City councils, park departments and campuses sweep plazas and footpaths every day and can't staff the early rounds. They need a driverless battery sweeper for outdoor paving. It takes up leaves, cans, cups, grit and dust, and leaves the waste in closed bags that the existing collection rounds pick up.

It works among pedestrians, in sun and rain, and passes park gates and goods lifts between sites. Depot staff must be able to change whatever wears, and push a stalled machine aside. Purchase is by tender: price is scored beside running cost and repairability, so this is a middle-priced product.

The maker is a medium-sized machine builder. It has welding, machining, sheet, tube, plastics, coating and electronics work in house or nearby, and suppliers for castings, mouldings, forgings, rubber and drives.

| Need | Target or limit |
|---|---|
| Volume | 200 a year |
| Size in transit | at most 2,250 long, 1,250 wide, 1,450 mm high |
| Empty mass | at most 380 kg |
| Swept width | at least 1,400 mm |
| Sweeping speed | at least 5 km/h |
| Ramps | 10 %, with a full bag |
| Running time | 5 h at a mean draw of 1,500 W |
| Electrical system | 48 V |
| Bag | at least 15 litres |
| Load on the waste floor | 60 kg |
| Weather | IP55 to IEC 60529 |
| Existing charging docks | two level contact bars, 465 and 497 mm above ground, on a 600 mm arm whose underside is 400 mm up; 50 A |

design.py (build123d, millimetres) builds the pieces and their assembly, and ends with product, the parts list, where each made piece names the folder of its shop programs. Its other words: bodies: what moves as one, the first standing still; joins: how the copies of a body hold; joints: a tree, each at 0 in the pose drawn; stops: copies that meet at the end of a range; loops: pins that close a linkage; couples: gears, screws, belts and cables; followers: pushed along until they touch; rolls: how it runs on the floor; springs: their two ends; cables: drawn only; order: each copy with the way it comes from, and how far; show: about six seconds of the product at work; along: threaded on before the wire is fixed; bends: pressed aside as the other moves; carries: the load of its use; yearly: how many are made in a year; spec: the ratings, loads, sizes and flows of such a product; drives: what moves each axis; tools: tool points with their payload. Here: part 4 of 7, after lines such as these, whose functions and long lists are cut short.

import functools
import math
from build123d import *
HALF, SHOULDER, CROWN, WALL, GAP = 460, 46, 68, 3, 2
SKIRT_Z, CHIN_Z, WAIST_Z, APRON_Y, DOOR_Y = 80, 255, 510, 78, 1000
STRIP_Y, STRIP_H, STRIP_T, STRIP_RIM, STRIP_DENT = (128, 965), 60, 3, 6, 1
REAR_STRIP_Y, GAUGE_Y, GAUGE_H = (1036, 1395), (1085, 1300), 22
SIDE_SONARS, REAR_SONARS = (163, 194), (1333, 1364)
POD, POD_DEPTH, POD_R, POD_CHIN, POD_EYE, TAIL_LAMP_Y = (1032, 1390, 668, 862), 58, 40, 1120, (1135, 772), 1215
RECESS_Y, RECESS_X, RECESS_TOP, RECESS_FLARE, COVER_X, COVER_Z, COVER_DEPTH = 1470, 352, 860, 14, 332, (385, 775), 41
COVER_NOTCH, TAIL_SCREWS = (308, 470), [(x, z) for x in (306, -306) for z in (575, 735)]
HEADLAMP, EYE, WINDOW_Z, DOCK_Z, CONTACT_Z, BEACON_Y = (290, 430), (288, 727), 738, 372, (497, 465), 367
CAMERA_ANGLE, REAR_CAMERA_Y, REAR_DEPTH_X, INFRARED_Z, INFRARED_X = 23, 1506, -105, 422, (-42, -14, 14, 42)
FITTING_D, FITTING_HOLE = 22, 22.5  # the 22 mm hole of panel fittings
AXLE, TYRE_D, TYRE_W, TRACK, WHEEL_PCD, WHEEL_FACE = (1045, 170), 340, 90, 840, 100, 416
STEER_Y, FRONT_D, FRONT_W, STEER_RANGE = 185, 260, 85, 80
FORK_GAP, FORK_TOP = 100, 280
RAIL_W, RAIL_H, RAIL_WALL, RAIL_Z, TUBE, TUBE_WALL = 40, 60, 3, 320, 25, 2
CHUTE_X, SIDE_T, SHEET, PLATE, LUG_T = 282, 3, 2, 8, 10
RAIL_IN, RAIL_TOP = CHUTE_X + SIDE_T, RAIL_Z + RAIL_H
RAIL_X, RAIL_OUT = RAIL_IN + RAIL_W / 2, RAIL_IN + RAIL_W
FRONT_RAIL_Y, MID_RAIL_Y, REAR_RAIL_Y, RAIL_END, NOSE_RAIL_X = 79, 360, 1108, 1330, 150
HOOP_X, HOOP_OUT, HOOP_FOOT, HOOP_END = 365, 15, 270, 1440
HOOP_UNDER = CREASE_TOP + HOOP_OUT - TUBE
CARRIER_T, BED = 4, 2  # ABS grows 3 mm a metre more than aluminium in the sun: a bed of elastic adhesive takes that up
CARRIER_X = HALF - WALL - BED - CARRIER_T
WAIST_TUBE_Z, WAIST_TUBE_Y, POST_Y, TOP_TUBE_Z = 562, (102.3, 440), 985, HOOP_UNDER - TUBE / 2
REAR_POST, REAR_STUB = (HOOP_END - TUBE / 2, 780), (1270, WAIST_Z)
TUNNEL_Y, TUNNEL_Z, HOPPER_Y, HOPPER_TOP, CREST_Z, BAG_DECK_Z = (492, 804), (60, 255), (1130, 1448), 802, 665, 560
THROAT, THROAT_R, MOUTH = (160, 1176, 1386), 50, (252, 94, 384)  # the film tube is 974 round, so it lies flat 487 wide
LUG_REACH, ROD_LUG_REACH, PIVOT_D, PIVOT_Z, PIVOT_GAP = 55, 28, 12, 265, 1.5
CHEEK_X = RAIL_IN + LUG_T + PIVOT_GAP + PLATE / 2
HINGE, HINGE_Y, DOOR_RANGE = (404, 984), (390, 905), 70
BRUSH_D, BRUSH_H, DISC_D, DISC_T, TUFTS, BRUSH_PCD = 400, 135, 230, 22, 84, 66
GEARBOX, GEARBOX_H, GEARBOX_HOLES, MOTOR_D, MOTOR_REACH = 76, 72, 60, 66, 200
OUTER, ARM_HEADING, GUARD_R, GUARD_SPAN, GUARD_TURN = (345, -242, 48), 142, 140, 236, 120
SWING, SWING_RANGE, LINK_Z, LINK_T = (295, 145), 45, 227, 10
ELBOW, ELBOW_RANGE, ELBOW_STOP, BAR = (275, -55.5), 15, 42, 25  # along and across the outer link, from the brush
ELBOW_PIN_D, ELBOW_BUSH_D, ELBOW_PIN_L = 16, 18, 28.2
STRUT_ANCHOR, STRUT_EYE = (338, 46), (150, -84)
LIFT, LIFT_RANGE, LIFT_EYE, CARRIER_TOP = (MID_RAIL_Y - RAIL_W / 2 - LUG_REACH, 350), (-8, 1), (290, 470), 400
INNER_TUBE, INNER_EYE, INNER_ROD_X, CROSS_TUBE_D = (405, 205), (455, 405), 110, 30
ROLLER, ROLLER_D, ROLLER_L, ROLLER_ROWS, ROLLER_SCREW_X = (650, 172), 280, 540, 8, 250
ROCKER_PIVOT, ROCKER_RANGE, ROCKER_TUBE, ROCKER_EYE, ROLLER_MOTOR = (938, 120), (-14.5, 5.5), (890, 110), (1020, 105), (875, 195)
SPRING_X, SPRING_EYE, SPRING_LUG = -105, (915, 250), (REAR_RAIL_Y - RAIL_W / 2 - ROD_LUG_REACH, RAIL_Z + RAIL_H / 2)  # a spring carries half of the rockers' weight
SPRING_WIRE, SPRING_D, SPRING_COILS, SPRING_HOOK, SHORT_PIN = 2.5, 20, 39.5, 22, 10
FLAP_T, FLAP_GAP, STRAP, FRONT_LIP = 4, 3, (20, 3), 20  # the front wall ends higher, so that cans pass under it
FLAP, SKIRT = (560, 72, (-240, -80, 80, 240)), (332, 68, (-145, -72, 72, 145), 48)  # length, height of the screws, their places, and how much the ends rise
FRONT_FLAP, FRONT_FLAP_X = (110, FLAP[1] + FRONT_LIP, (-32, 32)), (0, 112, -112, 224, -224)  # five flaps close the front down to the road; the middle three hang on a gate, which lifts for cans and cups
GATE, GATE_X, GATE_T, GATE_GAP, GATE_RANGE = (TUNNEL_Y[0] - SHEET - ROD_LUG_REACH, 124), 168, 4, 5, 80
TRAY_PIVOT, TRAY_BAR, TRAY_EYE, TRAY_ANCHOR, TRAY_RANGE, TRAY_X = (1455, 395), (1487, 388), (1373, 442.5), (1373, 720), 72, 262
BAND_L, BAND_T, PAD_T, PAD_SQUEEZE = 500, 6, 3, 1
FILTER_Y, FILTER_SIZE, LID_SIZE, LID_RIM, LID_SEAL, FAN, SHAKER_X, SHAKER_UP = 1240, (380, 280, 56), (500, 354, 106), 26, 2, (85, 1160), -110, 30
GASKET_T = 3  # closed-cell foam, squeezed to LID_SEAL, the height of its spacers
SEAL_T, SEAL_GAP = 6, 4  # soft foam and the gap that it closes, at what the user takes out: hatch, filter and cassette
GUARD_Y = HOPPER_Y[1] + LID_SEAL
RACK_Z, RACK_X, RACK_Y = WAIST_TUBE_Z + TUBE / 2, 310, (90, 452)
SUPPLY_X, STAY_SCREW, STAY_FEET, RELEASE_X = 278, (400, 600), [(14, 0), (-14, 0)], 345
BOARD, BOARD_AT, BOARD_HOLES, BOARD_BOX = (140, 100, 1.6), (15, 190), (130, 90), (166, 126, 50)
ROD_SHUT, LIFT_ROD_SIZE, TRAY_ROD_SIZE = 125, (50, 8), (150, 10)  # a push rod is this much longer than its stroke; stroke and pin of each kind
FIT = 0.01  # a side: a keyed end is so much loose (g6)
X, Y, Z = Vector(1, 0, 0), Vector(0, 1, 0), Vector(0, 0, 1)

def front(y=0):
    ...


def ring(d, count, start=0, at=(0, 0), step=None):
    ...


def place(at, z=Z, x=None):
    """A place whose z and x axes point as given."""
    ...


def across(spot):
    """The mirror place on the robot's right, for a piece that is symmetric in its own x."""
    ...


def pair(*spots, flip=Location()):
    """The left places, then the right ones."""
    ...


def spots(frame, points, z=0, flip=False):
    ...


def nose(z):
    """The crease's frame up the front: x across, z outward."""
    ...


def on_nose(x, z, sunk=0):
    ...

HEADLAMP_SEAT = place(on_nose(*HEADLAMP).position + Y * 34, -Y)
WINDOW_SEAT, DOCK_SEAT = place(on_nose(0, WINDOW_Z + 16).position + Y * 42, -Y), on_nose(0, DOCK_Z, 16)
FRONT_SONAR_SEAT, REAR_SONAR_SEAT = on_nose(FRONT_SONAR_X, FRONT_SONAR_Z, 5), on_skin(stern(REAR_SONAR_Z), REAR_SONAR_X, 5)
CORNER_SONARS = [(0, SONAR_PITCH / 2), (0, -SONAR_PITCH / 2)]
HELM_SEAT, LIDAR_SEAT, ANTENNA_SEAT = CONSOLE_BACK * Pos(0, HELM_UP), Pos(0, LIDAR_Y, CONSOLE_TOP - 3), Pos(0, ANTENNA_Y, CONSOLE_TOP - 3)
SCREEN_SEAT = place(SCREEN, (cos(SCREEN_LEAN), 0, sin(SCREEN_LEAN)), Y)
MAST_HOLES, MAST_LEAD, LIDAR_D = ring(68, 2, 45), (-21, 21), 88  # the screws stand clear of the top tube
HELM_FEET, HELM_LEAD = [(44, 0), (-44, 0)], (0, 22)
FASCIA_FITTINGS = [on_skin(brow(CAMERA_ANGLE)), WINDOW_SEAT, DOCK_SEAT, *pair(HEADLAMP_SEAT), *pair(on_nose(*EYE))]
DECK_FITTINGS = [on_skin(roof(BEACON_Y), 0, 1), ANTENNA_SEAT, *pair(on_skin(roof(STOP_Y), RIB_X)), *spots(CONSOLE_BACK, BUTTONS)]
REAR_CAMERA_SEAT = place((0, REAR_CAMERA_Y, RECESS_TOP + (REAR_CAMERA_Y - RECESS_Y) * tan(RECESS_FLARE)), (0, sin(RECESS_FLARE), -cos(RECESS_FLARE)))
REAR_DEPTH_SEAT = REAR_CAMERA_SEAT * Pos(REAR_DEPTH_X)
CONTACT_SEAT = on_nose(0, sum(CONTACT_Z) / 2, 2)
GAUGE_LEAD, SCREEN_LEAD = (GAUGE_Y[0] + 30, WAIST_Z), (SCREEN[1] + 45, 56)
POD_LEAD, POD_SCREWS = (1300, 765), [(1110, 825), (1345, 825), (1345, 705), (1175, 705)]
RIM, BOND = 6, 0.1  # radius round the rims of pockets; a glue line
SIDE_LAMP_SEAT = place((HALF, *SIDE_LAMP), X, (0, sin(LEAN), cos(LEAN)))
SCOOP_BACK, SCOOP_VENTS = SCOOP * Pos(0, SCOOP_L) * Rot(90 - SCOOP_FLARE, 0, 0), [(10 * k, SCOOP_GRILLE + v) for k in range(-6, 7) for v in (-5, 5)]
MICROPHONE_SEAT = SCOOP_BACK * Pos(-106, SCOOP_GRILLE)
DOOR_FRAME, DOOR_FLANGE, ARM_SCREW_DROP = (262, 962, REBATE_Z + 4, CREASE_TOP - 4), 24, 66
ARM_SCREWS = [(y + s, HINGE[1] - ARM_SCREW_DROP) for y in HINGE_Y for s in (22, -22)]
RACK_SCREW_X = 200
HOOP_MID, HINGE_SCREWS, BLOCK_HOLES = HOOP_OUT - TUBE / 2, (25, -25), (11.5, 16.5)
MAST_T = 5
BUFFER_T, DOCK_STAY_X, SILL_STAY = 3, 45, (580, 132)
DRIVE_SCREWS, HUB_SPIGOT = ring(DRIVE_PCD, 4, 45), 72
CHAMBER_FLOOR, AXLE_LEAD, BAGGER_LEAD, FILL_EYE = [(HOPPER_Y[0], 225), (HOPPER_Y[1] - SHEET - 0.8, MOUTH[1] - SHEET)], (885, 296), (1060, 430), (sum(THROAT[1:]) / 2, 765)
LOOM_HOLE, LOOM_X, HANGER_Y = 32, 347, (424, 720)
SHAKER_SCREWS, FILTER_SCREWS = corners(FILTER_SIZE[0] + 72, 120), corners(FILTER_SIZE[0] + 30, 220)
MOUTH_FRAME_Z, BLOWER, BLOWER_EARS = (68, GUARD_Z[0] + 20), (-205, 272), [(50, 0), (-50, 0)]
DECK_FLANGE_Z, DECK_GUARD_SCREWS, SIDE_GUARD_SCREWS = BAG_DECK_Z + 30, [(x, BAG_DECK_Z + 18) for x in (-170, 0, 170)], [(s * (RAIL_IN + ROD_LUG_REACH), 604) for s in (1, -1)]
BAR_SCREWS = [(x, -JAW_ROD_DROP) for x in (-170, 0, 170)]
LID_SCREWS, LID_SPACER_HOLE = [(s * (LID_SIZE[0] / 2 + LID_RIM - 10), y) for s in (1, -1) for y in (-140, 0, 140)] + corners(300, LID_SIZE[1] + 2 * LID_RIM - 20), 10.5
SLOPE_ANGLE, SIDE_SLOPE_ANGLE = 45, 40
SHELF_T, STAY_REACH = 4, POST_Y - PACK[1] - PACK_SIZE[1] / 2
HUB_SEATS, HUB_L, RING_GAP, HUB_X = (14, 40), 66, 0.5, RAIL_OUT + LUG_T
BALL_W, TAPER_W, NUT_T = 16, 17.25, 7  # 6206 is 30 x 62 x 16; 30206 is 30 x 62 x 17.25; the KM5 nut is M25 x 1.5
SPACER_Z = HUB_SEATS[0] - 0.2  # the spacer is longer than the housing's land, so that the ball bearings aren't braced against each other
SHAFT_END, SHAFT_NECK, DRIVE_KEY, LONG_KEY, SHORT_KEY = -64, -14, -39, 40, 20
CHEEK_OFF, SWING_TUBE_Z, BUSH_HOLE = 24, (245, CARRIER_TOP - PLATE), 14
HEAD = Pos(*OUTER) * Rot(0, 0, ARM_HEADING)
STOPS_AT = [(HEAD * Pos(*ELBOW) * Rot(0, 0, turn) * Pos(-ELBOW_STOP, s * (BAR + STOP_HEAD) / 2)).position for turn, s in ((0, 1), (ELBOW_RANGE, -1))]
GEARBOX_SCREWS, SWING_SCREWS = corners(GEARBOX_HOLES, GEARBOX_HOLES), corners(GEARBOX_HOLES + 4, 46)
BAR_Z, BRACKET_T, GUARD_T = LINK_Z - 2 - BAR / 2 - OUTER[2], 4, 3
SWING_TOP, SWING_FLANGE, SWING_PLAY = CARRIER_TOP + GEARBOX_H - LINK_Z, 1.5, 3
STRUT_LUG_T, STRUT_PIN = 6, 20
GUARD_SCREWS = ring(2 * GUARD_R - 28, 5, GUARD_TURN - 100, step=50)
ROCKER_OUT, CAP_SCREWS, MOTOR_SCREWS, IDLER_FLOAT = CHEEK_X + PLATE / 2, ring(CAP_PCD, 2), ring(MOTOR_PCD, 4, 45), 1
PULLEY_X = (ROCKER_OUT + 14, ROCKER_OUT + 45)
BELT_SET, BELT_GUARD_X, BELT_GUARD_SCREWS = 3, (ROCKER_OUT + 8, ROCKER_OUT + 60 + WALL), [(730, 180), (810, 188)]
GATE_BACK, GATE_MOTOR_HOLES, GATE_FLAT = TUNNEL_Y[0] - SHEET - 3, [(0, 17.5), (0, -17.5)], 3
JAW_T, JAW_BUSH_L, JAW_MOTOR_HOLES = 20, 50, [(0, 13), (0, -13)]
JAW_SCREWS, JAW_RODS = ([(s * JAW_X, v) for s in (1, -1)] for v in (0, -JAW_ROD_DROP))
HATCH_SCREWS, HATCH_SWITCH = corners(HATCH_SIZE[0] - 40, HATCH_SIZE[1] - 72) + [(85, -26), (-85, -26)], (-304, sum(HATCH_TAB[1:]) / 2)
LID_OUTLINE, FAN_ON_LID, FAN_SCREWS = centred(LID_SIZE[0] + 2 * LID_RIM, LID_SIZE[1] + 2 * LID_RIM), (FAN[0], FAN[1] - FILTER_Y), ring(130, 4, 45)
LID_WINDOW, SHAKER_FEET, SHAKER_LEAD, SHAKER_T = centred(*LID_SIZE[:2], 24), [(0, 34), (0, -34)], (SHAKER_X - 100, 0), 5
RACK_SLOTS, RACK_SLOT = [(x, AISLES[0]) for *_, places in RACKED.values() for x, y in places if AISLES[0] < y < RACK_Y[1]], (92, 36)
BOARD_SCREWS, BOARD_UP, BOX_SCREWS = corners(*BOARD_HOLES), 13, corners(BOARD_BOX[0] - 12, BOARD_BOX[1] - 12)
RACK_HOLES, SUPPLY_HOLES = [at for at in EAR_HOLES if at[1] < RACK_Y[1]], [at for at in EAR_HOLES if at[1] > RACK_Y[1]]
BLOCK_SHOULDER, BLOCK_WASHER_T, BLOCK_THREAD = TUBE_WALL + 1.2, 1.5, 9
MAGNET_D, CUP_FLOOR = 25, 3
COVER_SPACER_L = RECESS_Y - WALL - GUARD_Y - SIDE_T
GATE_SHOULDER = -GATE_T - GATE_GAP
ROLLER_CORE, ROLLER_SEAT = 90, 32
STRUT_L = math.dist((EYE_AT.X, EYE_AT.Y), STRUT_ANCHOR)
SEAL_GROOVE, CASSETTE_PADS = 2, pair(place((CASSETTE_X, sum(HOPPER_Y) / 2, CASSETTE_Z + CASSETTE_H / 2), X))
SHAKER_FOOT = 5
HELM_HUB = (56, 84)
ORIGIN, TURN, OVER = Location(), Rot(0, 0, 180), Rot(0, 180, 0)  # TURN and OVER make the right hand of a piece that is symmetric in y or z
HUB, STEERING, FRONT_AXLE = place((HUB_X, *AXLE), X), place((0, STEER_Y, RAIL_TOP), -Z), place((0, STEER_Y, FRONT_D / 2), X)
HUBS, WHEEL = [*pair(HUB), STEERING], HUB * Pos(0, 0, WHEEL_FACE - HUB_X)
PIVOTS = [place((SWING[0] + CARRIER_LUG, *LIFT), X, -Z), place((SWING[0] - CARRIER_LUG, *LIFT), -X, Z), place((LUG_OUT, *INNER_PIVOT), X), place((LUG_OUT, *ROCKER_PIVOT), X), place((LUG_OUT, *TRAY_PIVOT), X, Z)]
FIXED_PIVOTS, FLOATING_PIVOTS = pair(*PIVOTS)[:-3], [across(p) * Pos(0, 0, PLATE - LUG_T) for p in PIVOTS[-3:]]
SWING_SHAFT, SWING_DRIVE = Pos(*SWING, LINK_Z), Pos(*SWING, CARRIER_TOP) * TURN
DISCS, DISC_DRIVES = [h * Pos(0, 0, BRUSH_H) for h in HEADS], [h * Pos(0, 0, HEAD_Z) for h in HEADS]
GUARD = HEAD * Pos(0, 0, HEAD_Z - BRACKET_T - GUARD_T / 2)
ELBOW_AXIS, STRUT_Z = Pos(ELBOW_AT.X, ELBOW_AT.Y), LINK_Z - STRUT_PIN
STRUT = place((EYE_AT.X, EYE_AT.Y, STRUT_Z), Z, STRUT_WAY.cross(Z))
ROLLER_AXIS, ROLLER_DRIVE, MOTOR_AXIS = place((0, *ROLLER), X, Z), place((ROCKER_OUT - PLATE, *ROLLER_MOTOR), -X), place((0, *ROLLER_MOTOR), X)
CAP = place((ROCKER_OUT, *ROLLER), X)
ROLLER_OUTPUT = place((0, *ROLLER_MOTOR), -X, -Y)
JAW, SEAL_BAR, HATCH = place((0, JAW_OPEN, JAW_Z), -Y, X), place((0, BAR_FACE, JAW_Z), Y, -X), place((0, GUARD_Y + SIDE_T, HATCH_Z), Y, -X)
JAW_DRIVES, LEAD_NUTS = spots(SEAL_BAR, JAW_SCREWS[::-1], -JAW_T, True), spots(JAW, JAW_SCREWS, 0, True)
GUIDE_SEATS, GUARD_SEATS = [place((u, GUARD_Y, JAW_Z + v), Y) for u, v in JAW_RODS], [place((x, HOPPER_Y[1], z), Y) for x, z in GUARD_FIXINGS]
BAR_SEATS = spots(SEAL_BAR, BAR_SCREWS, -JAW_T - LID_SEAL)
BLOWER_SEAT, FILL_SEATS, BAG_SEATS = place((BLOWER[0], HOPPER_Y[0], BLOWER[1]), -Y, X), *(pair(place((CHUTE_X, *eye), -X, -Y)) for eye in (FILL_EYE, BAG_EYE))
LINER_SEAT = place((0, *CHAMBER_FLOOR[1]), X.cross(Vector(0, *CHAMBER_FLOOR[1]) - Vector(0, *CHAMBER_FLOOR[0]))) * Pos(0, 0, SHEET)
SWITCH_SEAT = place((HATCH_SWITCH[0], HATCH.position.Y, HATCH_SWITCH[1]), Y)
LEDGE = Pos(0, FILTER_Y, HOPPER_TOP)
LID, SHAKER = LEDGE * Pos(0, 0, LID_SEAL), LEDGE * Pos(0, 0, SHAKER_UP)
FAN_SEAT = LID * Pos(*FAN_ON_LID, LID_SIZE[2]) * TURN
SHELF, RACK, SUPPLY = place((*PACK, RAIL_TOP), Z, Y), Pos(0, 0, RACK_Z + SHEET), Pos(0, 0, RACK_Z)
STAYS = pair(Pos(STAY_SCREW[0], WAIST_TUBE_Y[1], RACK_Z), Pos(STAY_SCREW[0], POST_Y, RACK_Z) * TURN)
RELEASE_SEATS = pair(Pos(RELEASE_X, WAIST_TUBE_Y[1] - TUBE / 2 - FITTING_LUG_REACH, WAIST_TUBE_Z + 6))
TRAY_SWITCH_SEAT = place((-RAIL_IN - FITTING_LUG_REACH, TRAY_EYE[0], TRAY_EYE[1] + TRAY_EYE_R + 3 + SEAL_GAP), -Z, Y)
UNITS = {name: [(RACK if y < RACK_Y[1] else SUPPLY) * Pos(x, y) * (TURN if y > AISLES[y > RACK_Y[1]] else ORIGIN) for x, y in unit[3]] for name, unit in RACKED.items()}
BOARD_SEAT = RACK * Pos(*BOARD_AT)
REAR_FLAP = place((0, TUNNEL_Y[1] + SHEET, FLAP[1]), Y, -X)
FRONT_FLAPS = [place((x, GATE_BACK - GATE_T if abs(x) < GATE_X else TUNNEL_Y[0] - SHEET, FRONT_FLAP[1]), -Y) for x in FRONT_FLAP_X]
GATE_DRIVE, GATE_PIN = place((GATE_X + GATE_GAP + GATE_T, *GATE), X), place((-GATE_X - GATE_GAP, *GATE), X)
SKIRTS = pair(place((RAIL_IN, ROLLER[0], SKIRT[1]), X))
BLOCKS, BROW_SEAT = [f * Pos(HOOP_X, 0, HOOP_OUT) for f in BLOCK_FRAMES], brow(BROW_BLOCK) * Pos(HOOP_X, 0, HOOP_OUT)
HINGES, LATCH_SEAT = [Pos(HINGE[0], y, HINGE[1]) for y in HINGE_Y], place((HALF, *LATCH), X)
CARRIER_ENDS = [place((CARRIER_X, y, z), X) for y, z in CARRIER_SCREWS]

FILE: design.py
FITTINGS = [*FASCIA_FITTINGS, CONTACT_SEAT, *DECK_FITTINGS, MICROPHONE_SEAT, REAR_CAMERA_SEAT, REAR_DEPTH_SEAT, *FILL_SEATS, *BAG_SEATS, SWITCH_SEAT, TRAY_SWITCH_SEAT, *RELEASE_SEATS]
RIGHT_POD = Pos(0, 0, 2 * POD_LEAD[1]) * OVER
SIDE_SONAR_SEATS = [place((HALF + BOND + STRIP_T - STRIP_DENT, y, WAIST_Z), X) for y in SIDE_SONARS]
REAR_SONAR_SEATS = [place((x, y, WAIST_Z), X * math.copysign(1, x)) for x in (HALF, STRIP_DENT - HALF - STRIP_T) for y in REAR_SONARS]
POD_SONAR = place((HALF + POD_DEPTH, *POD_EYE), X)


def push_rod(x, rear, tip, motor_side=1):
    """The places of a push rod's two eyes, at (y, z) in the plane x."""
    way = Vector(0, *tip) - Vector(0, *rear)
    return [place((x, *eye), way, X * motor_side) for eye in (rear, tip)]


OUTER_LUG = (WAIST_TUBE_Y[0] - 10, WAIST_TUBE_Z - TUBE / 2 - ROD_LUG_REACH)

INNER_LUG, ROLLER_LUG = (INNER_EYE[0] - 202, RAIL_TOP + LUG_T + ROD_LUG_REACH), (REAR_RAIL_Y, RAIL_Z - ROD_LUG_REACH)
OUTER_ROD_X = SWING[0] - CHEEK_OFF
LIFT_RODS = [*(push_rod(s * OUTER_ROD_X, LIFT_EYE, OUTER_LUG) for s in (1, -1)), push_rod(INNER_ROD_X, INNER_LUG, INNER_EYE, -1), push_rod(0, ROLLER_LUG, ROCKER_EYE)]
TRAY_ROD = push_rod(ROCKER_OUT + 10, TRAY_ANCHOR, TRAY_EYE)
ROD_PINS = [place(eye.position - X * math.copysign(10, eye.position.X + 1), X * math.copysign(1, eye.position.X + 1)) for rod in LIFT_RODS for eye in rod]
SPRING_PINS = [place((SPRING_X - PLATE / 2, *eye), -X) for eye in (SPRING_EYE, SPRING_LUG)]
SPRING_ENDS = [(seat * Pos(0, 0, SHORT_PIN / 2)).position for seat in SPRING_PINS]


def shift(frames, z, flip=False):
    return [f * Pos(0, 0, z) * Rot(180 * flip, 0, 0) for f in frames]


def pattern(frames, points, z=0, flip=False):
    return [s for f in frames for s in spots(f, points, z, flip)]


COVER_SEATS, RACK_SCREWS = [place((x, RECESS_Y, z), Y) for x, z in TAIL_SCREWS], spots(RACK, [(s * RACK_SCREW_X, y) for s in (1, -1) for y in WAIST_TUBE_Y])
BELT_GUARD_SEATS, FLAP_SEATS = [place((ROCKER_OUT, y, z), X) for y, z in BELT_GUARD_SCREWS], pattern(FRONT_FLAPS[3:], [(x, 0) for x in FRONT_FLAP[2]]) + spots(REAR_FLAP, [(x, 0) for x in FLAP[2]])
SKIRT_SEATS, FILTER_SEATS = pattern(SKIRTS, [(x, 0) for x in SKIRT[2]]), spots(LEDGE, FILTER_SCREWS, -SHEET, True)
RIVET_NUTS = {"Hopper top-1": [*spots(LEDGE, LID_SCREWS + SHAKER_SCREWS), *FILTER_SEATS, *GUARD_SEATS[3:6]], "Mouth frame-1": GUARD_SEATS[:3], "Chute roof-1": FLAP_SEATS[:4], "Chute floor-1": FLAP_SEATS[4:],
              "Bag chamber-1": BAR_SEATS + GUARD_SEATS[6:9], "Side plate-1": SKIRT_SEATS[:4], "Side plate-2": SKIRT_SEATS[4:], "Waist tube-1": shift(RACK_SCREWS[::2], -SHEET), "Waist tube-2": shift(RACK_SCREWS[1::2], -SHEET) + pattern(STAYS[::2], STAY_FEET),
              "Middle stub-1": spots(STAYS[1], STAY_FEET), "Middle stub-2": spots(STAYS[3], STAY_FEET), "Jaw guard-1": spots(HATCH, HATCH_SCREWS)}
SMALL_NUTS = {"Bag chamber-1": spots(BLOWER_SEAT, BLOWER_EARS), "Supply shelf-1": spots(SUPPLY, SUPPLY_HOLES), "Rack-1": spots(RACK, RACK_HOLES)}
HANGERS = pair(*[place((LOOM_X, y, AXLE_LEAD[1]), -Y, X) for y in HANGER_Y], flip=OVER)
SHAFT_ENDS = [*shift(DISCS, -24, True), *shift(pair(SWING_SHAFT), SWING_TOP), *shift([ROLLER_AXIS, MOTOR_AXIS], PULLEY_X[1]), *shift([HELM_SEAT], HELM_HUB[1]), *shift(pair(ELBOW_AXIS), LINK_Z - ELBOW_PIN_L, True)]

AT = {}
# Skin
AT["Fascia"] = [ORIGIN]
AT["Apron"] = [ORIGIN]
AT["Left door"] = [ORIGIN]
AT["Right door"] = [ORIGIN]
AT["Left sill"] = [ORIGIN]
AT["Right sill"] = [ORIGIN]
AT["Left lower quarter"] = [ORIGIN]
AT["Right lower quarter"] = [ORIGIN]
AT["Left upper quarter"] = [ORIGIN]
AT["Right upper quarter"] = [ORIGIN]
AT["Tail"] = [ORIGIN]
AT["Tail roof"] = [ORIGIN]
AT["Rear cover"] = [ORIGIN]
AT["Deck"] = [ORIGIN]
AT["Side strip"] = [Pos(HALF + BOND + STRIP_T / 2), Pos(-HALF - BOND - STRIP_T / 2, 0, 2 * WAIST_Z) * OVER]
AT["Rear strip"] = [Pos(-HALF - STRIP_T / 2)]
AT["Left pod"] = [ORIGIN]
AT["Right pod"] = [ORIGIN]
AT["Screen mount"] = [ORIGIN]
AT["Panel block"] = pair(*BLOCKS, flip=TURN)
AT["Brow block"] = pair(BROW_SEAT, flip=TURN)
AT["Left side carrier"] = [ORIGIN]
AT["Right side carrier"] = [ORIGIN]
AT["Left door frame"] = [ORIGIN]
AT["Right door frame"] = [ORIGIN]
AT["Flank bed"] = pair(Pos(HALF - WALL - BED / 2))
AT["Door bed"] = pair(Pos(HALF - WALL - BED / 2))
AT["Door seal"] = pair(Pos(CARRIER_X + CARRIER_T + GASKET_T / 2))
AT["Block insert"] = shift(pair(*BLOCKS, BROW_SEAT), 0, True)
AT["Block screw"] = AT["Block insert"]
AT["Block washer"] = AT["Block insert"]
AT["Tube insert"] = pair(*CARRIER_ENDS)
AT["Carrier screw"] = shift(pair(*CARRIER_ENDS), CARRIER_T)
AT["Pod screw"] = pair(*[place((HALF - WALL, y, z), -X) for y, z in POD_SCREWS])
AT["Cover spacer"] = shift(COVER_SEATS, -WALL - COVER_SPACER_L)
AT["Seam tape"] = [ORIGIN]
AT["Roof tape"] = [ORIGIN]
AT["Left side seal"] = [ORIGIN]
AT["Right side seal"] = [ORIGIN]
AT["Left quarter seal"] = [ORIGIN]
AT["Right quarter seal"] = [ORIGIN]
AT["Vent membrane"] = [SCOOP_BACK]
AT["Cover screw"] = shift(COVER_SEATS, CUP_FLOOR)
AT["Magnet cup"] = COVER_SEATS
AT["Cover magnet"] = COVER_SEATS
AT["Hinge leaf"] = pair(*HINGES, flip=TURN)
AT["Hinge arm"] = pair(*HINGES, flip=TURN)
AT["Hinge screw"] = pair(*[place((HOOP_X + TUBE / 2 - TUBE_WALL, y + s, HOOP_UNDER + TUBE / 2), -X) for y in HINGE_Y for s in HINGE_SCREWS])
AT["Arm screw"] = pair(*[place((CARRIER_X + CARRIER_T, y, z), X) for y, z in ARM_SCREWS])
AT["Left latch"] = [LATCH_SEAT]
AT["Right latch"] = [across(LATCH_SEAT)]
AT["Latch bolt"] = pair(LATCH_SEAT)
# Chassis
AT["Main rail"] = pair(place((RAIL_X, MID_RAIL_Y + RAIL_W / 2, RAIL_Z + RAIL_H / 2), Y))
AT["Middle rail"] = [place((-RAIL_OUT, MID_RAIL_Y, RAIL_Z + RAIL_H / 2), X)]
AT["Front rail"] = [place((TUBE / 2 - HOOP_X, FRONT_RAIL_Y, RAIL_Z + RAIL_H / 2), X)]
AT["Rear rail"] = [place((-CHUTE_X, REAR_RAIL_Y, RAIL_Z + RAIL_H / 2), X)]
AT["Nose rail"] = pair(place((NOSE_RAIL_X, FRONT_RAIL_Y + RAIL_W / 2, RAIL_Z + RAIL_H / 2), Y))
AT["Steering plate"] = [Pos(0, STEER_Y, RAIL_TOP)]
AT["Axle plate"] = pair(HUB)
AT["Side plate"] = pair(Pos(CHUTE_X + SIDE_T / 2))
AT["Chute roof"] = [ORIGIN]
AT["Hopper top"] = [ORIGIN]
AT["Chute floor"] = [ORIGIN]
AT["Bag chamber"] = [ORIGIN]
AT["Hopper slope"] = [Pos(0, THROAT[2] + 2, BAG_DECK_Z) * Rot(SLOPE_ANGLE, 0, 0)]
AT["Side slope"] = pair(Pos(THROAT[0] + 2, 0, BAG_DECK_Z) * Rot(0, -SIDE_SLOPE_ANGLE, 0) * Pos(0, 0, SHEET / 2), flip=OVER)
AT["Mouth frame"] = [ORIGIN]
AT["Cassette rail"] = pair(Pos(0, sum(HOPPER_Y) / 2), flip=TURN)
AT["Pivot lug"] = FIXED_PIVOTS[:3] + FIXED_PIVOTS[4:]
AT["Floating lug"] = FLOATING_PIVOTS[::2]
AT["Rocker lug"] = [Pos(RAIL_IN + LUG_T / 2)]
AT["Floating rocker lug"] = [Pos(-RAIL_IN - PLATE / 2)]
AT["Rod lug"] = [*pair(Pos(OUTER_ROD_X, *OUTER_LUG)), Pos(INNER_ROD_X, *INNER_LUG) * OVER, Pos(0, *ROLLER_LUG)]
AT["Tapped lug"] = [Pos(x, *eye) * Rot(-90, 0, 0) for x, eye in ((SPRING_X, SPRING_LUG), (GATE_PIN.position.X - PLATE / 2, GATE))]
AT["Gate lug"] = [GATE_DRIVE]
AT["Fitting lug"] = [*RELEASE_SEATS, TRAY_SWITCH_SEAT]
AT["Guard lug"] = pair(place((SIDE_GUARD_SCREWS[0][0], HOPPER_Y[1] - PLATE / 2, SIDE_GUARD_SCREWS[0][1]), -X))
AT["Anchor boss"] = [place((ROCKER_OUT, *TRAY_ANCHOR), X)]
AT["Anchor plate"] = [place((RAIL_IN, *TRAY_ANCHOR), X)]
AT["Loom hanger"] = HANGERS
AT["Left hoop"] = [Pos(HOOP_X)]
AT["Right hoop"] = [Pos(-HOOP_X)]
AT["Front post"] = pair(Pos(RAIL_X, WAIST_TUBE_Y[1], RAIL_TOP))
AT["Middle post"] = pair(Pos(RAIL_X, POST_Y, RAIL_TOP))
AT["Rear post"] = pair(Pos(RAIL_IN + TUBE / 2, *REAR_POST))
AT["Waist tube"] = [place((-CARRIER_X, y, WAIST_TUBE_Z), X) for y in WAIST_TUBE_Y]
AT["Top tube"] = [place((-CARRIER_X, POST_Y, TOP_TUBE_Z), X)]
AT["Tail stub"] = pair(place((RAIL_IN, REAR_POST[0], TOP_TUBE_Z), X))
AT["Middle stub"] = pair(place((CARRIER_X, POST_Y, WAIST_TUBE_Z), -X))
AT["Rear stub"] = pair(place((CARRIER_X, *REAR_STUB), -X))
AT["Mast"] = [Pos(0, POST_Y, HOOP_UNDER)]
AT["Column"] = shift([HELM_SEAT], -WALL - MAST_T, True)
AT["Mast plate"] = [LIDAR_SEAT]
AT["Helm plate"] = shift([HELM_SEAT], -WALL)
AT["Pack shelf"] = pair(SHELF)
AT["Pack stay"] = STAYS
AT["Supply shelf"] = [ORIGIN]
AT["Bumper bar"] = [nose(HOOP_FOOT) * Rot(90, 0, 0)]
AT["Dock stay"] = pair(Pos(DOCK_STAY_X))
AT["Sill stay"] = pair(place((0, SILL_STAY[0], 0), -Y, X), flip=OVER)
AT["Edge buffer"] = pair(CONTACT_SEAT * Pos(DOCK_STAY_X, 0, -WALL), place((CARRIER_X, *SILL_STAY), X))
AT["Rivet nut"] = [seat for seats in RIVET_NUTS.values() for seat in seats]
AT["Small rivet nut"] = [seat for seats in SMALL_NUTS.values() for seat in seats]
AT["Loom bush"] = pair(place((RAIL_IN, *AXLE_LEAD), X)) + shift(HANGERS, SIDE_T / 2)
AT["Cable bush"] = pair(place((CARRIER_X, *GAUGE_LEAD), -X)) + pair(place((RAIL_IN, *BAGGER_LEAD), X))
# Wheels and steering
AT["Hub housing"] = HUBS
AT["Axle"] = pair(HUB)
AT["Bearing spacer"] = pair(HUB)
AT["Hub bearing outer"] = [s for h in pair(HUB) for s in shift([h], SPACER_Z - BALL_W) + shift([h], HUB_SEATS[1])]
AT["Hub bearing inner"] = AT["Hub bearing outer"]
AT["Hub seal"] = shift(pair(HUB), HUB_SEATS[1] + BALL_W + RING_GAP) + shift([STEERING], HUB_SEATS[1] + TAPER_W + RING_GAP)
AT["Shaft nut"] = [*shift(pair(HUB), SPACER_Z - BALL_W, True), *shift([STEERING], HUB_SEATS[0] - TAPER_W, True)]
AT["Drive key"] = [*shift(HUBS, DRIVE_KEY), *shift(pair(SWING_SHAFT), SWING_TOP - 45)]
AT["Traction gearmotor"] = pair(HUB)
AT["Traction output"] = pair(HUB)
AT["Hub screw"] = pattern(HUBS, DRIVE_SCREWS, 10)
AT["Rim"] = pair(WHEEL)
AT["Tyre"] = pair(WHEEL)
AT["Wheel bolt"] = pattern(pair(WHEEL), ring(WHEEL_PCD, 5, 90), 5)
AT["Wheel cap"] = pair(WHEEL)
AT["Steering stem"] = [STEERING]
AT["Fork crown"] = [Pos(0, STEER_Y, FORK_TOP)]
AT["Fork leg"] = pair(Pos((FORK_GAP + PLATE) / 2, STEER_Y, FRONT_D / 2))
AT["Taper cup"] = shift([STEERING], HUB_SEATS[0], True) + shift([STEERING], HUB_SEATS[1])
AT["Taper cone"] = AT["Taper cup"]
AT["Steering gearmotor"] = [Pos(0, STEER_Y, RAIL_TOP + LUG_T) * Rot(0, 0, 90)]
AT["Steering output"] = [STEERING]
AT["Front wheel"] = [FRONT_AXLE]
AT["Front wheel sleeve"] = [FRONT_AXLE]
AT["Front axle bolt"] = shift([FRONT_AXLE], FORK_GAP / 2 + PLATE)
AT["Front axle nut"] = shift([FRONT_AXLE], -FORK_GAP / 2 - PLATE, True)
# Pivots and push rods
AT["Pivot bush"] = shift(pair(*PIVOTS), PIVOT_GAP, True)
AT["Pivot screw"] = FIXED_PIVOTS
AT["Floating screw"] = FLOATING_PIVOTS
AT["Lift rod case"] = [rod[0] for rod in LIFT_RODS]
AT["Lift rod ram"] = [rod[1] for rod in LIFT_RODS]
AT["Tray rod case"] = TRAY_ROD[:1]
AT["Tray rod ram"] = TRAY_ROD[1:]
AT["Rod pin"] = ROD_PINS
AT["Tray pin"] = [place(eye.position - X * 10, X) for eye in TRAY_ROD]
AT["Short pin"] = [*SPRING_PINS, GATE_PIN]
AT["Rod pin nut"] = shift(ROD_PINS, 0, True)
# Outer brush arms
AT["Carrier cheek"] = pair(Pos(SWING[0] + CHEEK_OFF))
AT["Carrier lever"] = pair(Pos(OUTER_ROD_X))
AT["Carrier top"] = pair(Pos(*SWING, CARRIER_TOP))
AT["Swing tube"] = pair(Pos(*SWING, SWING_TUBE_Z[0]))
AT["Swing bush"] = pair(Pos(*SWING, SWING_TUBE_Z[0]) * OVER, Pos(*SWING, SWING_TUBE_Z[1]))
AT["Swing shaft"] = pair(SWING_SHAFT)
AT["Inner link"] = pair(Pos(0, 0, LINK_Z + LINK_T / 2), flip=OVER)
AT["Swing gearmotor"] = pair(SWING_DRIVE, flip=TURN)
AT["Swing output"] = pair(Pos(*SWING, CARRIER_TOP))
AT["Swing drive screw"] = pattern(pair(SWING_DRIVE), SWING_SCREWS, GEARBOX_H)
AT["Outer link"] = pair(HEAD * Pos(0, ELBOW[1], BAR_Z), flip=TURN)
AT["Motor bracket"] = DISC_DRIVES[::2]
AT["Strut lug"] = pair(HEAD * Pos(*STRUT_EYE, STRUT_Z - OUTER[2]))
AT["Elbow bush"] = pair(ELBOW_AXIS * Pos(0, 0, LINK_Z - 2), ELBOW_AXIS * Pos(0, 0, LINK_Z - 2 - BAR) * OVER)
AT["Elbow pin"] = shift(pair(ELBOW_AXIS), LINK_Z)
AT["Stop screw"] = shift(pair(*[Pos(p.X, p.Y) for p in STOPS_AT]), LINK_Z, True)
AT["Strut tube"] = pair(STRUT)
AT["Strut rod"] = pair(STRUT * Pos(0, STRUT_L))
AT["Strut pin"] = pair(STRUT, STRUT * Pos(0, STRUT_L, STRUT_PIN) * OVER)
AT["Guard"] = pair(GUARD, flip=OVER)
AT["Guard ring"] = pair(GUARD * Pos(0, 0, -GUARD_T / 2) * Rot(0, 0, GUARD_TURN - 90))
AT["Guard screw"] = pair(*spots(GUARD, GUARD_SCREWS, GUARD_T / 2))
# Disc drives: left outer, left inner, right outer, right inner
AT["Disc gearmotor"] = DISC_DRIVES
AT["Disc shaft"] = DISCS
AT["Disc drive screw"] = [s for k, d in enumerate(DISC_DRIVES) for s in spots(d, GEARBOX_SCREWS, -PLATE if k % 2 else -BRACKET_T - GUARD_T, True)]
AT["Brush hub"] = DISCS
AT["Disc brush"] = DISCS
AT["Brush screw"] = pattern(DISCS, ring(BRUSH_PCD, 3, 90), -18, True)
AT["End washer"] = SHAFT_ENDS
AT["End screw"] = shift(SHAFT_ENDS, 4)
# Inner arms and roller
AT["Inner cheek"] = pair(Pos(CHEEK_X))
AT["Inner deck"] = DISC_DRIVES[1:2] + [across(DISC_DRIVES[1])]
AT["Cross tube"] = [place((0, *INNER_TUBE), X), place((0, *ROCKER_TUBE), X)]
AT["Inner lever"] = [Pos(INNER_ROD_X)]
AT["Rocker"] = pair(Pos(CHEEK_X))
AT["Rocker lever"] = [ORIGIN]
AT["Spring lever"] = [Pos(SPRING_X)]
AT["Rocker spring"] = [place(SPRING_ENDS[0], SPRING_ENDS[1] - SPRING_ENDS[0], X)]
AT["Bearing cap"] = [CAP]
AT["Idler cap"] = [across(CAP)]
AT["Cap screw"] = pattern(pair(CAP), CAP_SCREWS, 6)
AT["Roller bearing outer"] = [CAP, across(CAP) * Pos(0, 0, IDLER_FLOAT)]
AT["Roller bearing inner"] = AT["Roller bearing outer"]
AT["Roller shaft"] = [ROLLER_AXIS]
AT["Roller brush"] = [ROLLER_AXIS, ROLLER_AXIS * TURN]
AT["Roller screw"] = [half * place((0, ROLLER_SEAT, s * ROLLER_SCREW_X), Y) for half in AT["Roller brush"] for s in (1, -1)]
AT["Pulley key"] = shift([ROLLER_AXIS], sum(PULLEY_X) / 2)
AT["Roller gearmotor"] = [ROLLER_DRIVE]
AT["Roller motor shaft"] = [ROLLER_OUTPUT]
AT["Roller motor screw"] = spots(ROLLER_DRIVE, MOTOR_SCREWS, -PLATE - 3, True)
AT["Roller motor washer"] = spots(ROLLER_DRIVE, MOTOR_SCREWS, -PLATE, True)
AT["Motor pulley"] = [MOTOR_AXIS]
AT["Roller pulley"] = [ROLLER_AXIS]
AT["Belt"] = [ORIGIN]
AT["Belt guard"] = [ORIGIN]
AT["Belt guard spacer"] = BELT_GUARD_SEATS
AT["Belt guard screw"] = shift(BELT_GUARD_SEATS, 60 + WALL)
AT["Flap"] = [REAR_FLAP]
AT["Flap strip"] = shift([REAR_FLAP], FLAP_T)
AT["Front flap"] = FRONT_FLAPS
AT["Front strip"] = shift(FRONT_FLAPS, FLAP_T)
AT["Skirt"] = SKIRTS
AT["Skirt strip"] = shift(SKIRTS, FLAP_T)
AT["Flap screw"] = shift(FLAP_SEATS + SKIRT_SEATS, FLAP_T + STRAP[1])
AT["Gate"] = [ORIGIN]
AT["Gate screw"] = pattern(FRONT_FLAPS[:3], [(x, 0) for x in FRONT_FLAP[2]], FLAP_T + STRAP[1])
AT["Gate gearmotor"] = [GATE_DRIVE]
AT["Gate shaft"] = [GATE_DRIVE]
AT["Gate nut"] = shift([GATE_DRIVE], GATE_SHOULDER - GATE_T, True)
AT["Gate motor screw"] = spots(GATE_DRIVE, GATE_MOTOR_HOLES, -GATE_T, True)
# Bagger and tray
AT["Jaw"] = [JAW]
AT["Seal bar"] = [SEAL_BAR]
AT["Bar gasket"] = shift([SEAL_BAR], -JAW_T - GASKET_T)
AT["Bar spacer"] = BAR_SEATS
AT["Jaw bush"] = spots(JAW, JAW_RODS, 0, True)
AT["Heater band"] = [SEAL_BAR]
AT["Band screw"] = spots(SEAL_BAR, BAR_SCREWS, BAND_T / 2)
AT["Jaw pad"] = [JAW]
AT["Jaw guard"] = [ORIGIN]
AT["Guard gasket"] = [front(GUARD_Y).location]
AT["Guard spacer"] = GUARD_SEATS
AT["Jaw guard screw"] = shift(GUARD_SEATS, LID_SEAL + SIDE_T)
AT["Hatch"] = shift([HATCH], SEAL_GAP)
AT["Hatch gasket"] = shift([HATCH], SEAL_GAP - SEAL_T)
AT["Thumb screw"] = spots(HATCH, HATCH_SCREWS) + FILTER_SEATS
AT["Guide rod"] = GUIDE_SEATS
AT["Guide screw"] = shift(GUIDE_SEATS, SIDE_T)
AT["Jaw gearmotor"] = JAW_DRIVES
AT["Lead screw"] = JAW_DRIVES
AT["Lead nut"] = LEAD_NUTS
AT["Lead nut screw"] = [JAW * place((u, 20 - FIT, -JAW_T / 2), Y) for u, _ in JAW_SCREWS]
AT["Jaw motor screw"] = pattern(JAW_DRIVES, JAW_MOTOR_HOLES, -JAW_T, True)
AT["Film cassette"] = [ORIGIN]
AT["Cassette seal"] = [ORIGIN]
AT["Cassette pad"] = CASSETTE_PADS
AT["Floor liner"] = [LINER_SEAT]
AT["Blower"] = [BLOWER_SEAT]
AT["Tray hood"] = [ORIGIN]
AT["Tray side"] = pair(Pos(TRAY_X + SHEET / 2))
AT["Tray bar"] = [place((0, *TRAY_BAR), X)]
AT["Tray lever"] = [Pos(CHEEK_X)]
AT["Tray cheek"] = [Pos(-CHEEK_X)]
AT["Tray seal"] = [ORIGIN]
# Filter and fan
AT["Filter"] = [LEDGE]
AT["Filter seal"] = [LEDGE]
AT["Shaker frame"] = [SHAKER]
AT["Rubber mount"] = spots(LEDGE, SHAKER_SCREWS)
AT["Shaker motor"] = [SHAKER * Pos(SHAKER_X, 0, SHAKER_T)]
AT["Shaker screw"] = spots(SHAKER * Pos(SHAKER_X), SHAKER_FEET, SHAKER_T + SHAKER_FOOT) + spots(SHAKER, SHAKER_SCREWS, SHAKER_T)
AT["Lid gasket"] = [LEDGE]
AT["Lid spacer"] = spots(LID, LID_SCREWS, -LID_SEAL)
AT["Filter lid"] = [LID]
AT["Lid grommet"] = spots(LID, [SHAKER_LEAD], LID_SIZE[2])
AT["Lid screw"] = spots(LID, LID_SCREWS, WALL)
AT["Fan case"] = [FAN_SEAT]
AT["Impeller"] = [FAN_SEAT]
AT["Fan screw"] = spots(FAN_SEAT, FAN_SCREWS, -WALL, True)
# Supply and control
AT["Battery pack"] = shift(pair(SHELF), SHELF_T)
AT["Pack washer"] = [stay * place((0, STAY_REACH - SHELF_T, STAY_SCREW[1] - RACK_Z), -Y) for stay in STAYS]
AT["Pack screw"] = shift(AT["Pack washer"], 4)
AT["Stay screw"] = pattern(STAYS, STAY_FEET, SHELF_T)
AT["Rack"] = [Pos(0, 0, RACK_Z)]
AT["Edge trim"] = spots(RACK, RACK_SLOTS, 0)
AT["Rack screw"] = RACK_SCREWS
AT["Computer"] = UNITS["Computer"]
AT["Safety relay"] = UNITS["Safety relay"]
AT["Converter"] = UNITS["Converter"]
AT["Traction driver"] = UNITS["Traction driver"]
AT["Servo driver"] = UNITS["Servo driver"]
AT["Brush driver"] = UNITS["Brush driver"]
AT["Rod driver"] = UNITS["Rod driver"]
AT["Seal controller"] = UNITS["Seal controller"]
AT["Main switch"] = UNITS["Main switch"]
AT["Contactor"] = UNITS["Contactor"]
AT["Fuse"] = UNITS["Fuse"]
AT["Branch fuses"] = UNITS["Branch fuses"]
AT["Charge relay"] = UNITS["Charge relay"]
AT["Unit screw"] = shift(AT["Small rivet nut"], 3) + spots(BOARD_SEAT, BOX_SCREWS, BOARD_BOX[2] + 3)
AT["Board box"] = [BOARD_SEAT]
AT["Box lid"] = shift([BOARD_SEAT], BOARD_BOX[2])
AT["Controller board"] = shift([BOARD_SEAT], BOARD_UP)
AT["Board screw"] = spots(BOARD_SEAT, BOARD_SCREWS, BOARD_UP + BOARD[2])
# Sensors, lamps and controls
AT["Brow camera"] = FASCIA_FITTINGS[:1]
AT["Depth camera"] = [WINDOW_SEAT]
AT["Dock sensor"] = [DOCK_SEAT]
AT["Headlamp"] = pair(HEADLAMP_SEAT)
AT["Headlamp lens"] = pair(HEADLAMP_SEAT)
AT["Eye"] = pair(on_nose(*EYE))
AT["Contact block"] = [CONTACT_SEAT]
AT["Contact bar"] = spots(CONTACT_SEAT, [(0, z - sum(CONTACT_Z) / 2) for z in CONTACT_Z])
AT["Infrared receiver"] = [on_nose(x, INFRARED_Z) for x in INFRARED_X]
AT["Beacon dome"] = DECK_FITTINGS[:1]
AT["Beacon base"] = DECK_FITTINGS[:1]
AT["Antenna"] = [ANTENNA_SEAT]
AT["Stop button"] = DECK_FITTINGS[2:4]
AT["Stop head"] = DECK_FITTINGS[2:4]
AT["Push button"] = DECK_FITTINGS[4:]
AT["Release knob"] = RELEASE_SEATS
AT["Rear camera"] = [REAR_CAMERA_SEAT]
AT["Rear depth camera"] = [REAR_DEPTH_SEAT]
AT["Microphone"] = [MICROPHONE_SEAT]
AT["Loudspeaker"] = [SCOOP_BACK]
AT["Fill sensor"] = FILL_SEATS
AT["Bag sensor"] = BAG_SEATS
AT["Hatch switch"] = [SWITCH_SEAT]
AT["Tray switch"] = [TRAY_SWITCH_SEAT]
AT["Fitting nut"] = shift(FITTINGS[:1], -WALL - 0.4, True) + shift(FITTINGS[1:], -WALL, True)

AT["Sonar"] = [*pair(*spots(FRONT_SONAR_SEAT, CORNER_SONARS), *spots(REAR_SONAR_SEAT, CORNER_SONARS), *SIDE_SONAR_SEATS, POD_SONAR), *REAR_SONAR_SEATS]
AT["Side lamp"] = pair(SIDE_LAMP_SEAT, flip=TURN)
AT["Gauge"] = pair(place((HALF, sum(GAUGE_Y) / 2, WAIST_Z), X))
AT["Left tail lamp"] = [ORIGIN]
AT["Right tail lamp"] = [RIGHT_POD]
AT["Charge inlet"] = [ORIGIN]
AT["Bumper"] = [ORIGIN]
AT["Screen case"] = [SCREEN_SEAT]
AT["Screen glass"] = [SCREEN_SEAT]
AT["Lidar"] = [LIDAR_SEAT]
AT["Lidar cap"] = [LIDAR_SEAT]
AT["Lidar seal"] = [LIDAR_SEAT]
AT["Helm sensor"] = [HELM_SEAT]
AT["Helm shaft"] = [HELM_SEAT * OVER]
AT["Steering wheel"] = [HELM_SEAT]
AT["Mast screw"] = spots(LIDAR_SEAT, MAST_HOLES, -MAST_T, True) + spots(HELM_SEAT, HELM_FEET, 5)


# ---- Pieces

STEEL, ALLOY = "mild steel S235", "aluminium 5052-H32"
WHITE, BLACK, GREY, SLATE, FRAME = "#f1f2f0 paint", "#2b2930 paint", "#55565f paint", "#27394a paint", "#2e3034 paint"
TRACTION_UNIT = "brushless planetary gear motor 48 V 600 W, 32:1, hollow output 20, with encoder and 4 N m spring brake 24 V with a release lever for a Bowden cable, IP55"
STEERING_UNIT = "right-angle servo gear motor 48 V 200 W, 100:1, hollow output 20, with absolute encoder, IP55"
SWING_UNIT = "worm gear motor 48 V 40 W, 300:1, self-locking, hollow output 20 behind a 40 N m slip clutch, with encoder on the output, IP55"
DISC_UNIT = "right-angle brushless gear motor 48 V 90 W, 30:1, IP65, with Hall sensors"
ROLLER_UNIT = "brushless planetary gear motor 48 V 500 W, 3:1, with Hall sensors, IP55"
LIFT_UNIT, TRAY_UNIT = (f"electric linear actuator 24 V 40 W, 1500 N, 12 mm/s, stroke {stroke}, forked eyes {pin}{slot}, with end switches and potentiometer, IP55" for stroke, pin, slot in ((*LIFT_ROD_SIZE, ", the front one slotted"), (*TRAY_ROD_SIZE, "")))
JAW_UNIT = "lead screw gear motor 24 V 30 W, 32 across, Tr10 x 4, with nut, end stop and encoder, IP55"
GATE_UNIT = "planetary gear motor 24 V 10 W, 42 across, 264:1, 2 N m, shaft 8 with a flat and an M6 end, with encoder, IP65"
CASSETTE_UNIT = "cassette with 30 m of folded polyethylene film tube, 487 lay-flat, with felt-faced foam seal and pads"
FILTER_UNIT = "pleated panel filter 380 x 280 x 56, 3.5 m2, in a galvanised steel frame with a flange and a 6 mm foam seal"
FAN_UNIT = "centrifugal fan with brushless motor 48 V 300 W, 3000 rpm, IP55"
WHEEL_UNIT, FRONT_WHEEL_UNIT = "solid tyre 340 x 90 on a steel rim, 5 x 100, 300 kg", "solid rubber wheel 260 x 85 with sealed ball bearings and sleeve, 300 kg"
HUB_BEARING, ROLLER_BEARING, TAPER_BEARING = "ball bearing 6206-2RS, 30 x 62 x 16", "ball bearing 6204-2RS, 20 x 47 x 14", "taper roller bearing 30206, 30 x 62 x 17.25"
STRUT_UNIT = "gas spring with eyes 8/30, stroke 40, length 145, 200 N"
HINGE_UNIT, LATCH_UNIT = "concealed torque hinge 8 N m, with a stop at 70 degrees", "flush paddle latch with lock and sprung bolt"
HEADLAMP_UNIT, BEACON_UNIT, CONTACT_UNIT = "LED headlamp 12 V 10 W, IP55", "LED beacon 12 V 3 W, amber, IP55", "charging contacts 48 V 50 A"
STOP_UNIT, SCREEN_UNIT = "emergency stop button 22 mm, 30 mm head, twist release, 2 NC, 24 V 3 A, IP55", "touch screen 9 inch 12 V 6 W, IP65"
LIDAR_UNIT, HELM_UNIT = "16-line lidar 12 V 9 W, IP55", "steer-by-wire sensor 12 V 1 W, two channels, with friction brake, IP55"
BLOCK_SCREW_UNIT = "flanged shoulder screw M6 x 9, shoulder 8 x 3.2, head 16, with a captive EPDM washer and locking patch"


def thread(d, start, run, pitch=None, male=False):
    pitch = pitch or {3: 0.5, 4: 0.7, 5: 0.8, 6: 1, 8: 1.25, 10: 1.5}[d]
    return {"male": male, "d": d, "pitch": pitch, "from": list(start), "to": list(Vector(start) + run)}


def tapped(d, points, z, depth):
    return [thread(d, (u, v, z), Z * depth) for u, v in points]


def made(material, finish, **more):
    return {"material": material, "finish": finish, **more}


def standard(name):
    return {"bought": name}


def bought(name, finish, grams, threads=None, **more):
    return {"bought": name, "finish": finish, "grams": grams, **({"threads": threads} if threads else {}), **more}


def fitting(name, finish, grams):
    return bought(name, finish, grams, [thread(FITTING_D, (0, 0, 0), Z * -14, 1, True)])


def locked_screw(d, length, grams):
    return bought(f"socket screw ISO 4762 M{d} x {length} with locking patch", "zinc steel", grams, [thread(d, (0, 0, 0), Z * -length, male=True)])


EYE_PIN = bought("shoulder screw ISO 7379 8 x 20, M6, with locking patch", "zinc steel", 16, [thread(6, (0, 0, 0), Z * -11, male=True)])
SIDE_SEAL = bought("EPDM sealing strip 18 x 1.5, self-adhesive along one edge", "black rubber", 35, material="rubber EPDM")
SAFETY_SWITCH = fitting("inductive safety switch 24 V 0.3 W, range 8, IP67", "nickel", 30)
GASKET_SPACER = bought("aluminium spacer 10 x 5.5 x 2", "aluminium", 0.5)
PIECES = {
    "Fascia": made("ABS", BLACK),
    "Apron": made("ABS", WHITE),
    "Left door": made("ABS", WHITE),
    "Right door": made("ABS", WHITE),
    "Left sill": made("ABS", WHITE),
    "Right sill": made("ABS", WHITE),
    "Left lower quarter": made("ABS", WHITE),
    "Right lower quarter": made("ABS", WHITE),
    "Left upper quarter": made("ABS", WHITE),
    "Right upper quarter": made("ABS", WHITE),
    "Tail": made("ABS", WHITE),
    "Tail roof": made("ABS", WHITE),
    "Rear cover": made("ABS", BLACK),
    "Deck": made("ABS", GREY),
    "Side strip": made("ABS", SLATE),
    "Rear strip": made("ABS", SLATE),
    "Left pod": made("ABS", SLATE),
    "Right pod": made("ABS", SLATE),
    "Screen mount": made("PA12", "black plastic"),
    "Panel block": made("ABS", "grey plastic"),
    "Brow block": made("PA12", "grey plastic"),
    "Left side carrier": made(ALLOY, "aluminium"),
    "Right side carrier": made(ALLOY, "aluminium"),
    "Left door frame": made(ALLOY, "aluminium"),
    "Right door frame": made(ALLOY, "aluminium"),
    "Flank bed": bought("acrylic foam bonding tape, 2 thick, laid on the side carrier", "grey rubber", 400, material="foam"),
    "Door bed": bought("acrylic foam bonding tape, 2 thick, laid on the door frame", "grey rubber", 130, material="foam"),
    "Door seal": bought("EPDM foam strip 10 x 3, self-adhesive", "black rubber", 5, material="foam"),
    "Block insert": bought("knurled heat-set insert M6, 9 x 10", "brass", 3, tapped(6, [(0, 0)], 0, -10)),
    "Block screw": bought(BLOCK_SCREW_UNIT, "zinc steel", 7, [thread(6, (0, 0, 0), Z * -BLOCK_THREAD, male=True)]),
    "Block washer": bought(BLOCK_SCREW_UNIT, "black rubber", 0.3, material="rubber EPDM"),
    "Tube insert": bought("weld-in threaded plug M5 for square tube 25 x 2", "steel", 33, tapped(5, [(0, 0)], 0, -10), material=STEEL),
    "Carrier screw": standard("ISO10642 M5x16"),
    "Pod screw": standard("TAPPING 6.3x16"),
    "Cover spacer": bought("weld spacer M5, 14 x 14, with pilot", "black paint", 17, tapped(5, [(0, 0)], COVER_SPACER_L, -COVER_SPACER_L - 2), material=STEEL),
    "Seam tape": bought("EPDM flashing tape 36 x 1.5, self-adhesive", "black rubber", 50, material="rubber EPDM"),
    "Roof tape": bought("EPDM flashing tape 26 x 1.5, self-adhesive", "black rubber", 40, material="rubber EPDM"),
    "Left side seal": SIDE_SEAL,
    "Right side seal": SIDE_SEAL,
    "Left quarter seal": SIDE_SEAL,
    "Right quarter seal": SIDE_SEAL,
    "Vent membrane": bought("water-repellent polyester vent mesh 144 x 28, self-adhesive", "black plastic", 2, material="polyester fabric"),
    "Cover screw": standard("ISO10642 M5x20"),
    "Magnet cup": bought("steel strike cup for a 25 pot magnet, countersunk M5", "zinc steel", 18, material=STEEL),
    "Cover magnet": bought("deep pot magnet 25 x 35, 80 N", "zinc steel", 130),
    "Hinge leaf": bought(HINGE_UNIT, "black paint", 90, [thread(5, (HOOP_X + TUBE / 2 - HINGE[0], y, HOOP_UNDER + TUBE / 2 - HINGE[1]), X * 6) for y in HINGE_SCREWS]),
    "Hinge arm": bought(HINGE_UNIT, "black paint", 130, [thread(5, (CARRIER_X - HINGE[0], y - HINGE_Y[0], -ARM_SCREW_DROP), X * -6) for y, _ in ARM_SCREWS[:2]]),
    "Hinge screw": standard("ISO4762 M5x8"),
    "Arm screw": standard("ISO10642 M5x10"),
    "Left latch": bought(LATCH_UNIT, SLATE, 150),
    "Right latch": bought(LATCH_UNIT, SLATE, 150),
    "Latch bolt": bought(LATCH_UNIT, "stainless steel", 20),
    "Main rail": made(STEEL, FRAME),
    "Middle rail": made(STEEL, FRAME),
    "Front rail": made(STEEL, FRAME),
    "Rear rail": made(STEEL, FRAME),
    "Nose rail": made(STEEL, FRAME),
    "Steering plate": made(STEEL, FRAME),
    "Axle plate": made(STEEL, FRAME),
    "Side plate": made(STEEL, FRAME),
    "Chute roof": made(STEEL, FRAME),
    "Hopper top": made(STEEL, FRAME),
    "Chute floor": made(STEEL, FRAME),
    "Bag chamber": made(STEEL, FRAME),
    "Hopper slope": made(STEEL, FRAME),
    "Side slope": made(STEEL, FRAME),
    "Mouth frame": made(STEEL, FRAME),
    "Cassette rail": made(STEEL, FRAME),
    "Pivot lug": made(STEEL, FRAME),
    "Floating lug": made(STEEL, FRAME),
    "Rocker lug": made(STEEL, FRAME),
    "Floating rocker lug": made(STEEL, FRAME),
    "Rod lug": made(STEEL, FRAME),
    "Tapped lug": made(STEEL, FRAME),
    "Gate lug": made(STEEL, FRAME),
    "Fitting lug": made(STEEL, FRAME),
    "Guard lug": made(STEEL, FRAME),
    "Anchor boss": made(STEEL, FRAME),
    "Anchor plate": made(STEEL, FRAME),
    "Loom hanger": made(STEEL, FRAME),
    "Left hoop": made(STEEL, FRAME),
    "Right hoop": made(STEEL, FRAME),
    "Front post": made(STEEL, FRAME),
    "Middle post": made(STEEL, FRAME),
    "Rear post": made(STEEL, FRAME),
    "Waist tube": made(STEEL, FRAME),
    "Top tube": made(STEEL, FRAME),
    "Tail stub": made(STEEL, FRAME),
    "Middle stub": made(STEEL, FRAME),
    "Rear stub": made(STEEL, FRAME),
    "Mast": made(STEEL, FRAME),
    "Column": made(STEEL, FRAME),
    "Mast plate": made(STEEL, FRAME),
    "Helm plate": made(STEEL, FRAME),
    "Pack shelf": made(STEEL, FRAME),
    "Pack stay": made(STEEL, "zinc steel"),
    "Supply shelf": made(STEEL, FRAME),
    "Bumper bar": made(STEEL, FRAME),
    "Dock stay": made(STEEL, FRAME),
    "Sill stay": made(STEEL, FRAME),
    "Edge buffer": bought("rubber U channel for 3 mm sheet, 40 long", "black rubber", 3, material="rubber EPDM"),
    "Rivet nut": bought("blind rivet nut M5, flush head, sheet 0.5-3, steel", "zinc steel", 1.5, tapped(5, [(0, 0)], -4, -6)),
    "Small rivet nut": bought("blind rivet nut M4, flush head, sheet 0.5-3, steel", "zinc steel", 1, tapped(4, [(0, 0)], -4, -6)),
    "Loom bush": bought("nylon cable bush for a 32 mm hole", "black plastic", 2, material="PA6"),
    "Cable bush": bought("nylon cable bush for an 18 mm hole", "black plastic", 1, material="PA6"),
    "Hub housing": made("steel C45", "zinc steel"),
    "Axle": made("steel C45", "zinc steel", threads=[thread(25, (0, 0, SHAFT_NECK), Z * (SPACER_Z - BALL_W - 1.5 - SHAFT_NECK), 1.5, True)]),
    "Bearing spacer": made("steel C45", "zinc steel"),
    "Hub bearing outer": bought(HUB_BEARING, "ground steel", 135),
    "Hub bearing inner": bought(HUB_BEARING, "ground steel", 65),
    "Hub seal": bought("shaft seal 40 x 62 x 7, form AS", "black rubber", 28, material="rubber NBR"),
    "Shaft nut": bought("self-locking slotted nut KM5, M25 x 1.5", "zinc steel", 28, [thread(25, (0, 0, 0), Z * NUT_T, 1.5)]),
    "Drive key": bought("parallel key DIN 6885 A 6 x 6 x 40", "steel", 11),
    "Traction gearmotor": bought(TRACTION_UNIT, "black paint", 10250, tapped(8, DRIVE_SCREWS, -LUG_T, -14)),
    "Traction output": bought(TRACTION_UNIT, "steel", 245),
    "Hub screw": standard("ISO4762 M8x30"),
    "Rim": bought(WHEEL_UNIT, SLATE, 2600, material=STEEL),
    "Tyre": bought(WHEEL_UNIT, "black rubber", 5400, material="rubber NR"),
    "Wheel bolt": standard("ISO4017 M10x16"),
    "Wheel cap": bought("push-on hub cap for a 40 spigot", "#7d8088 plastic", 9, material="TPE"),
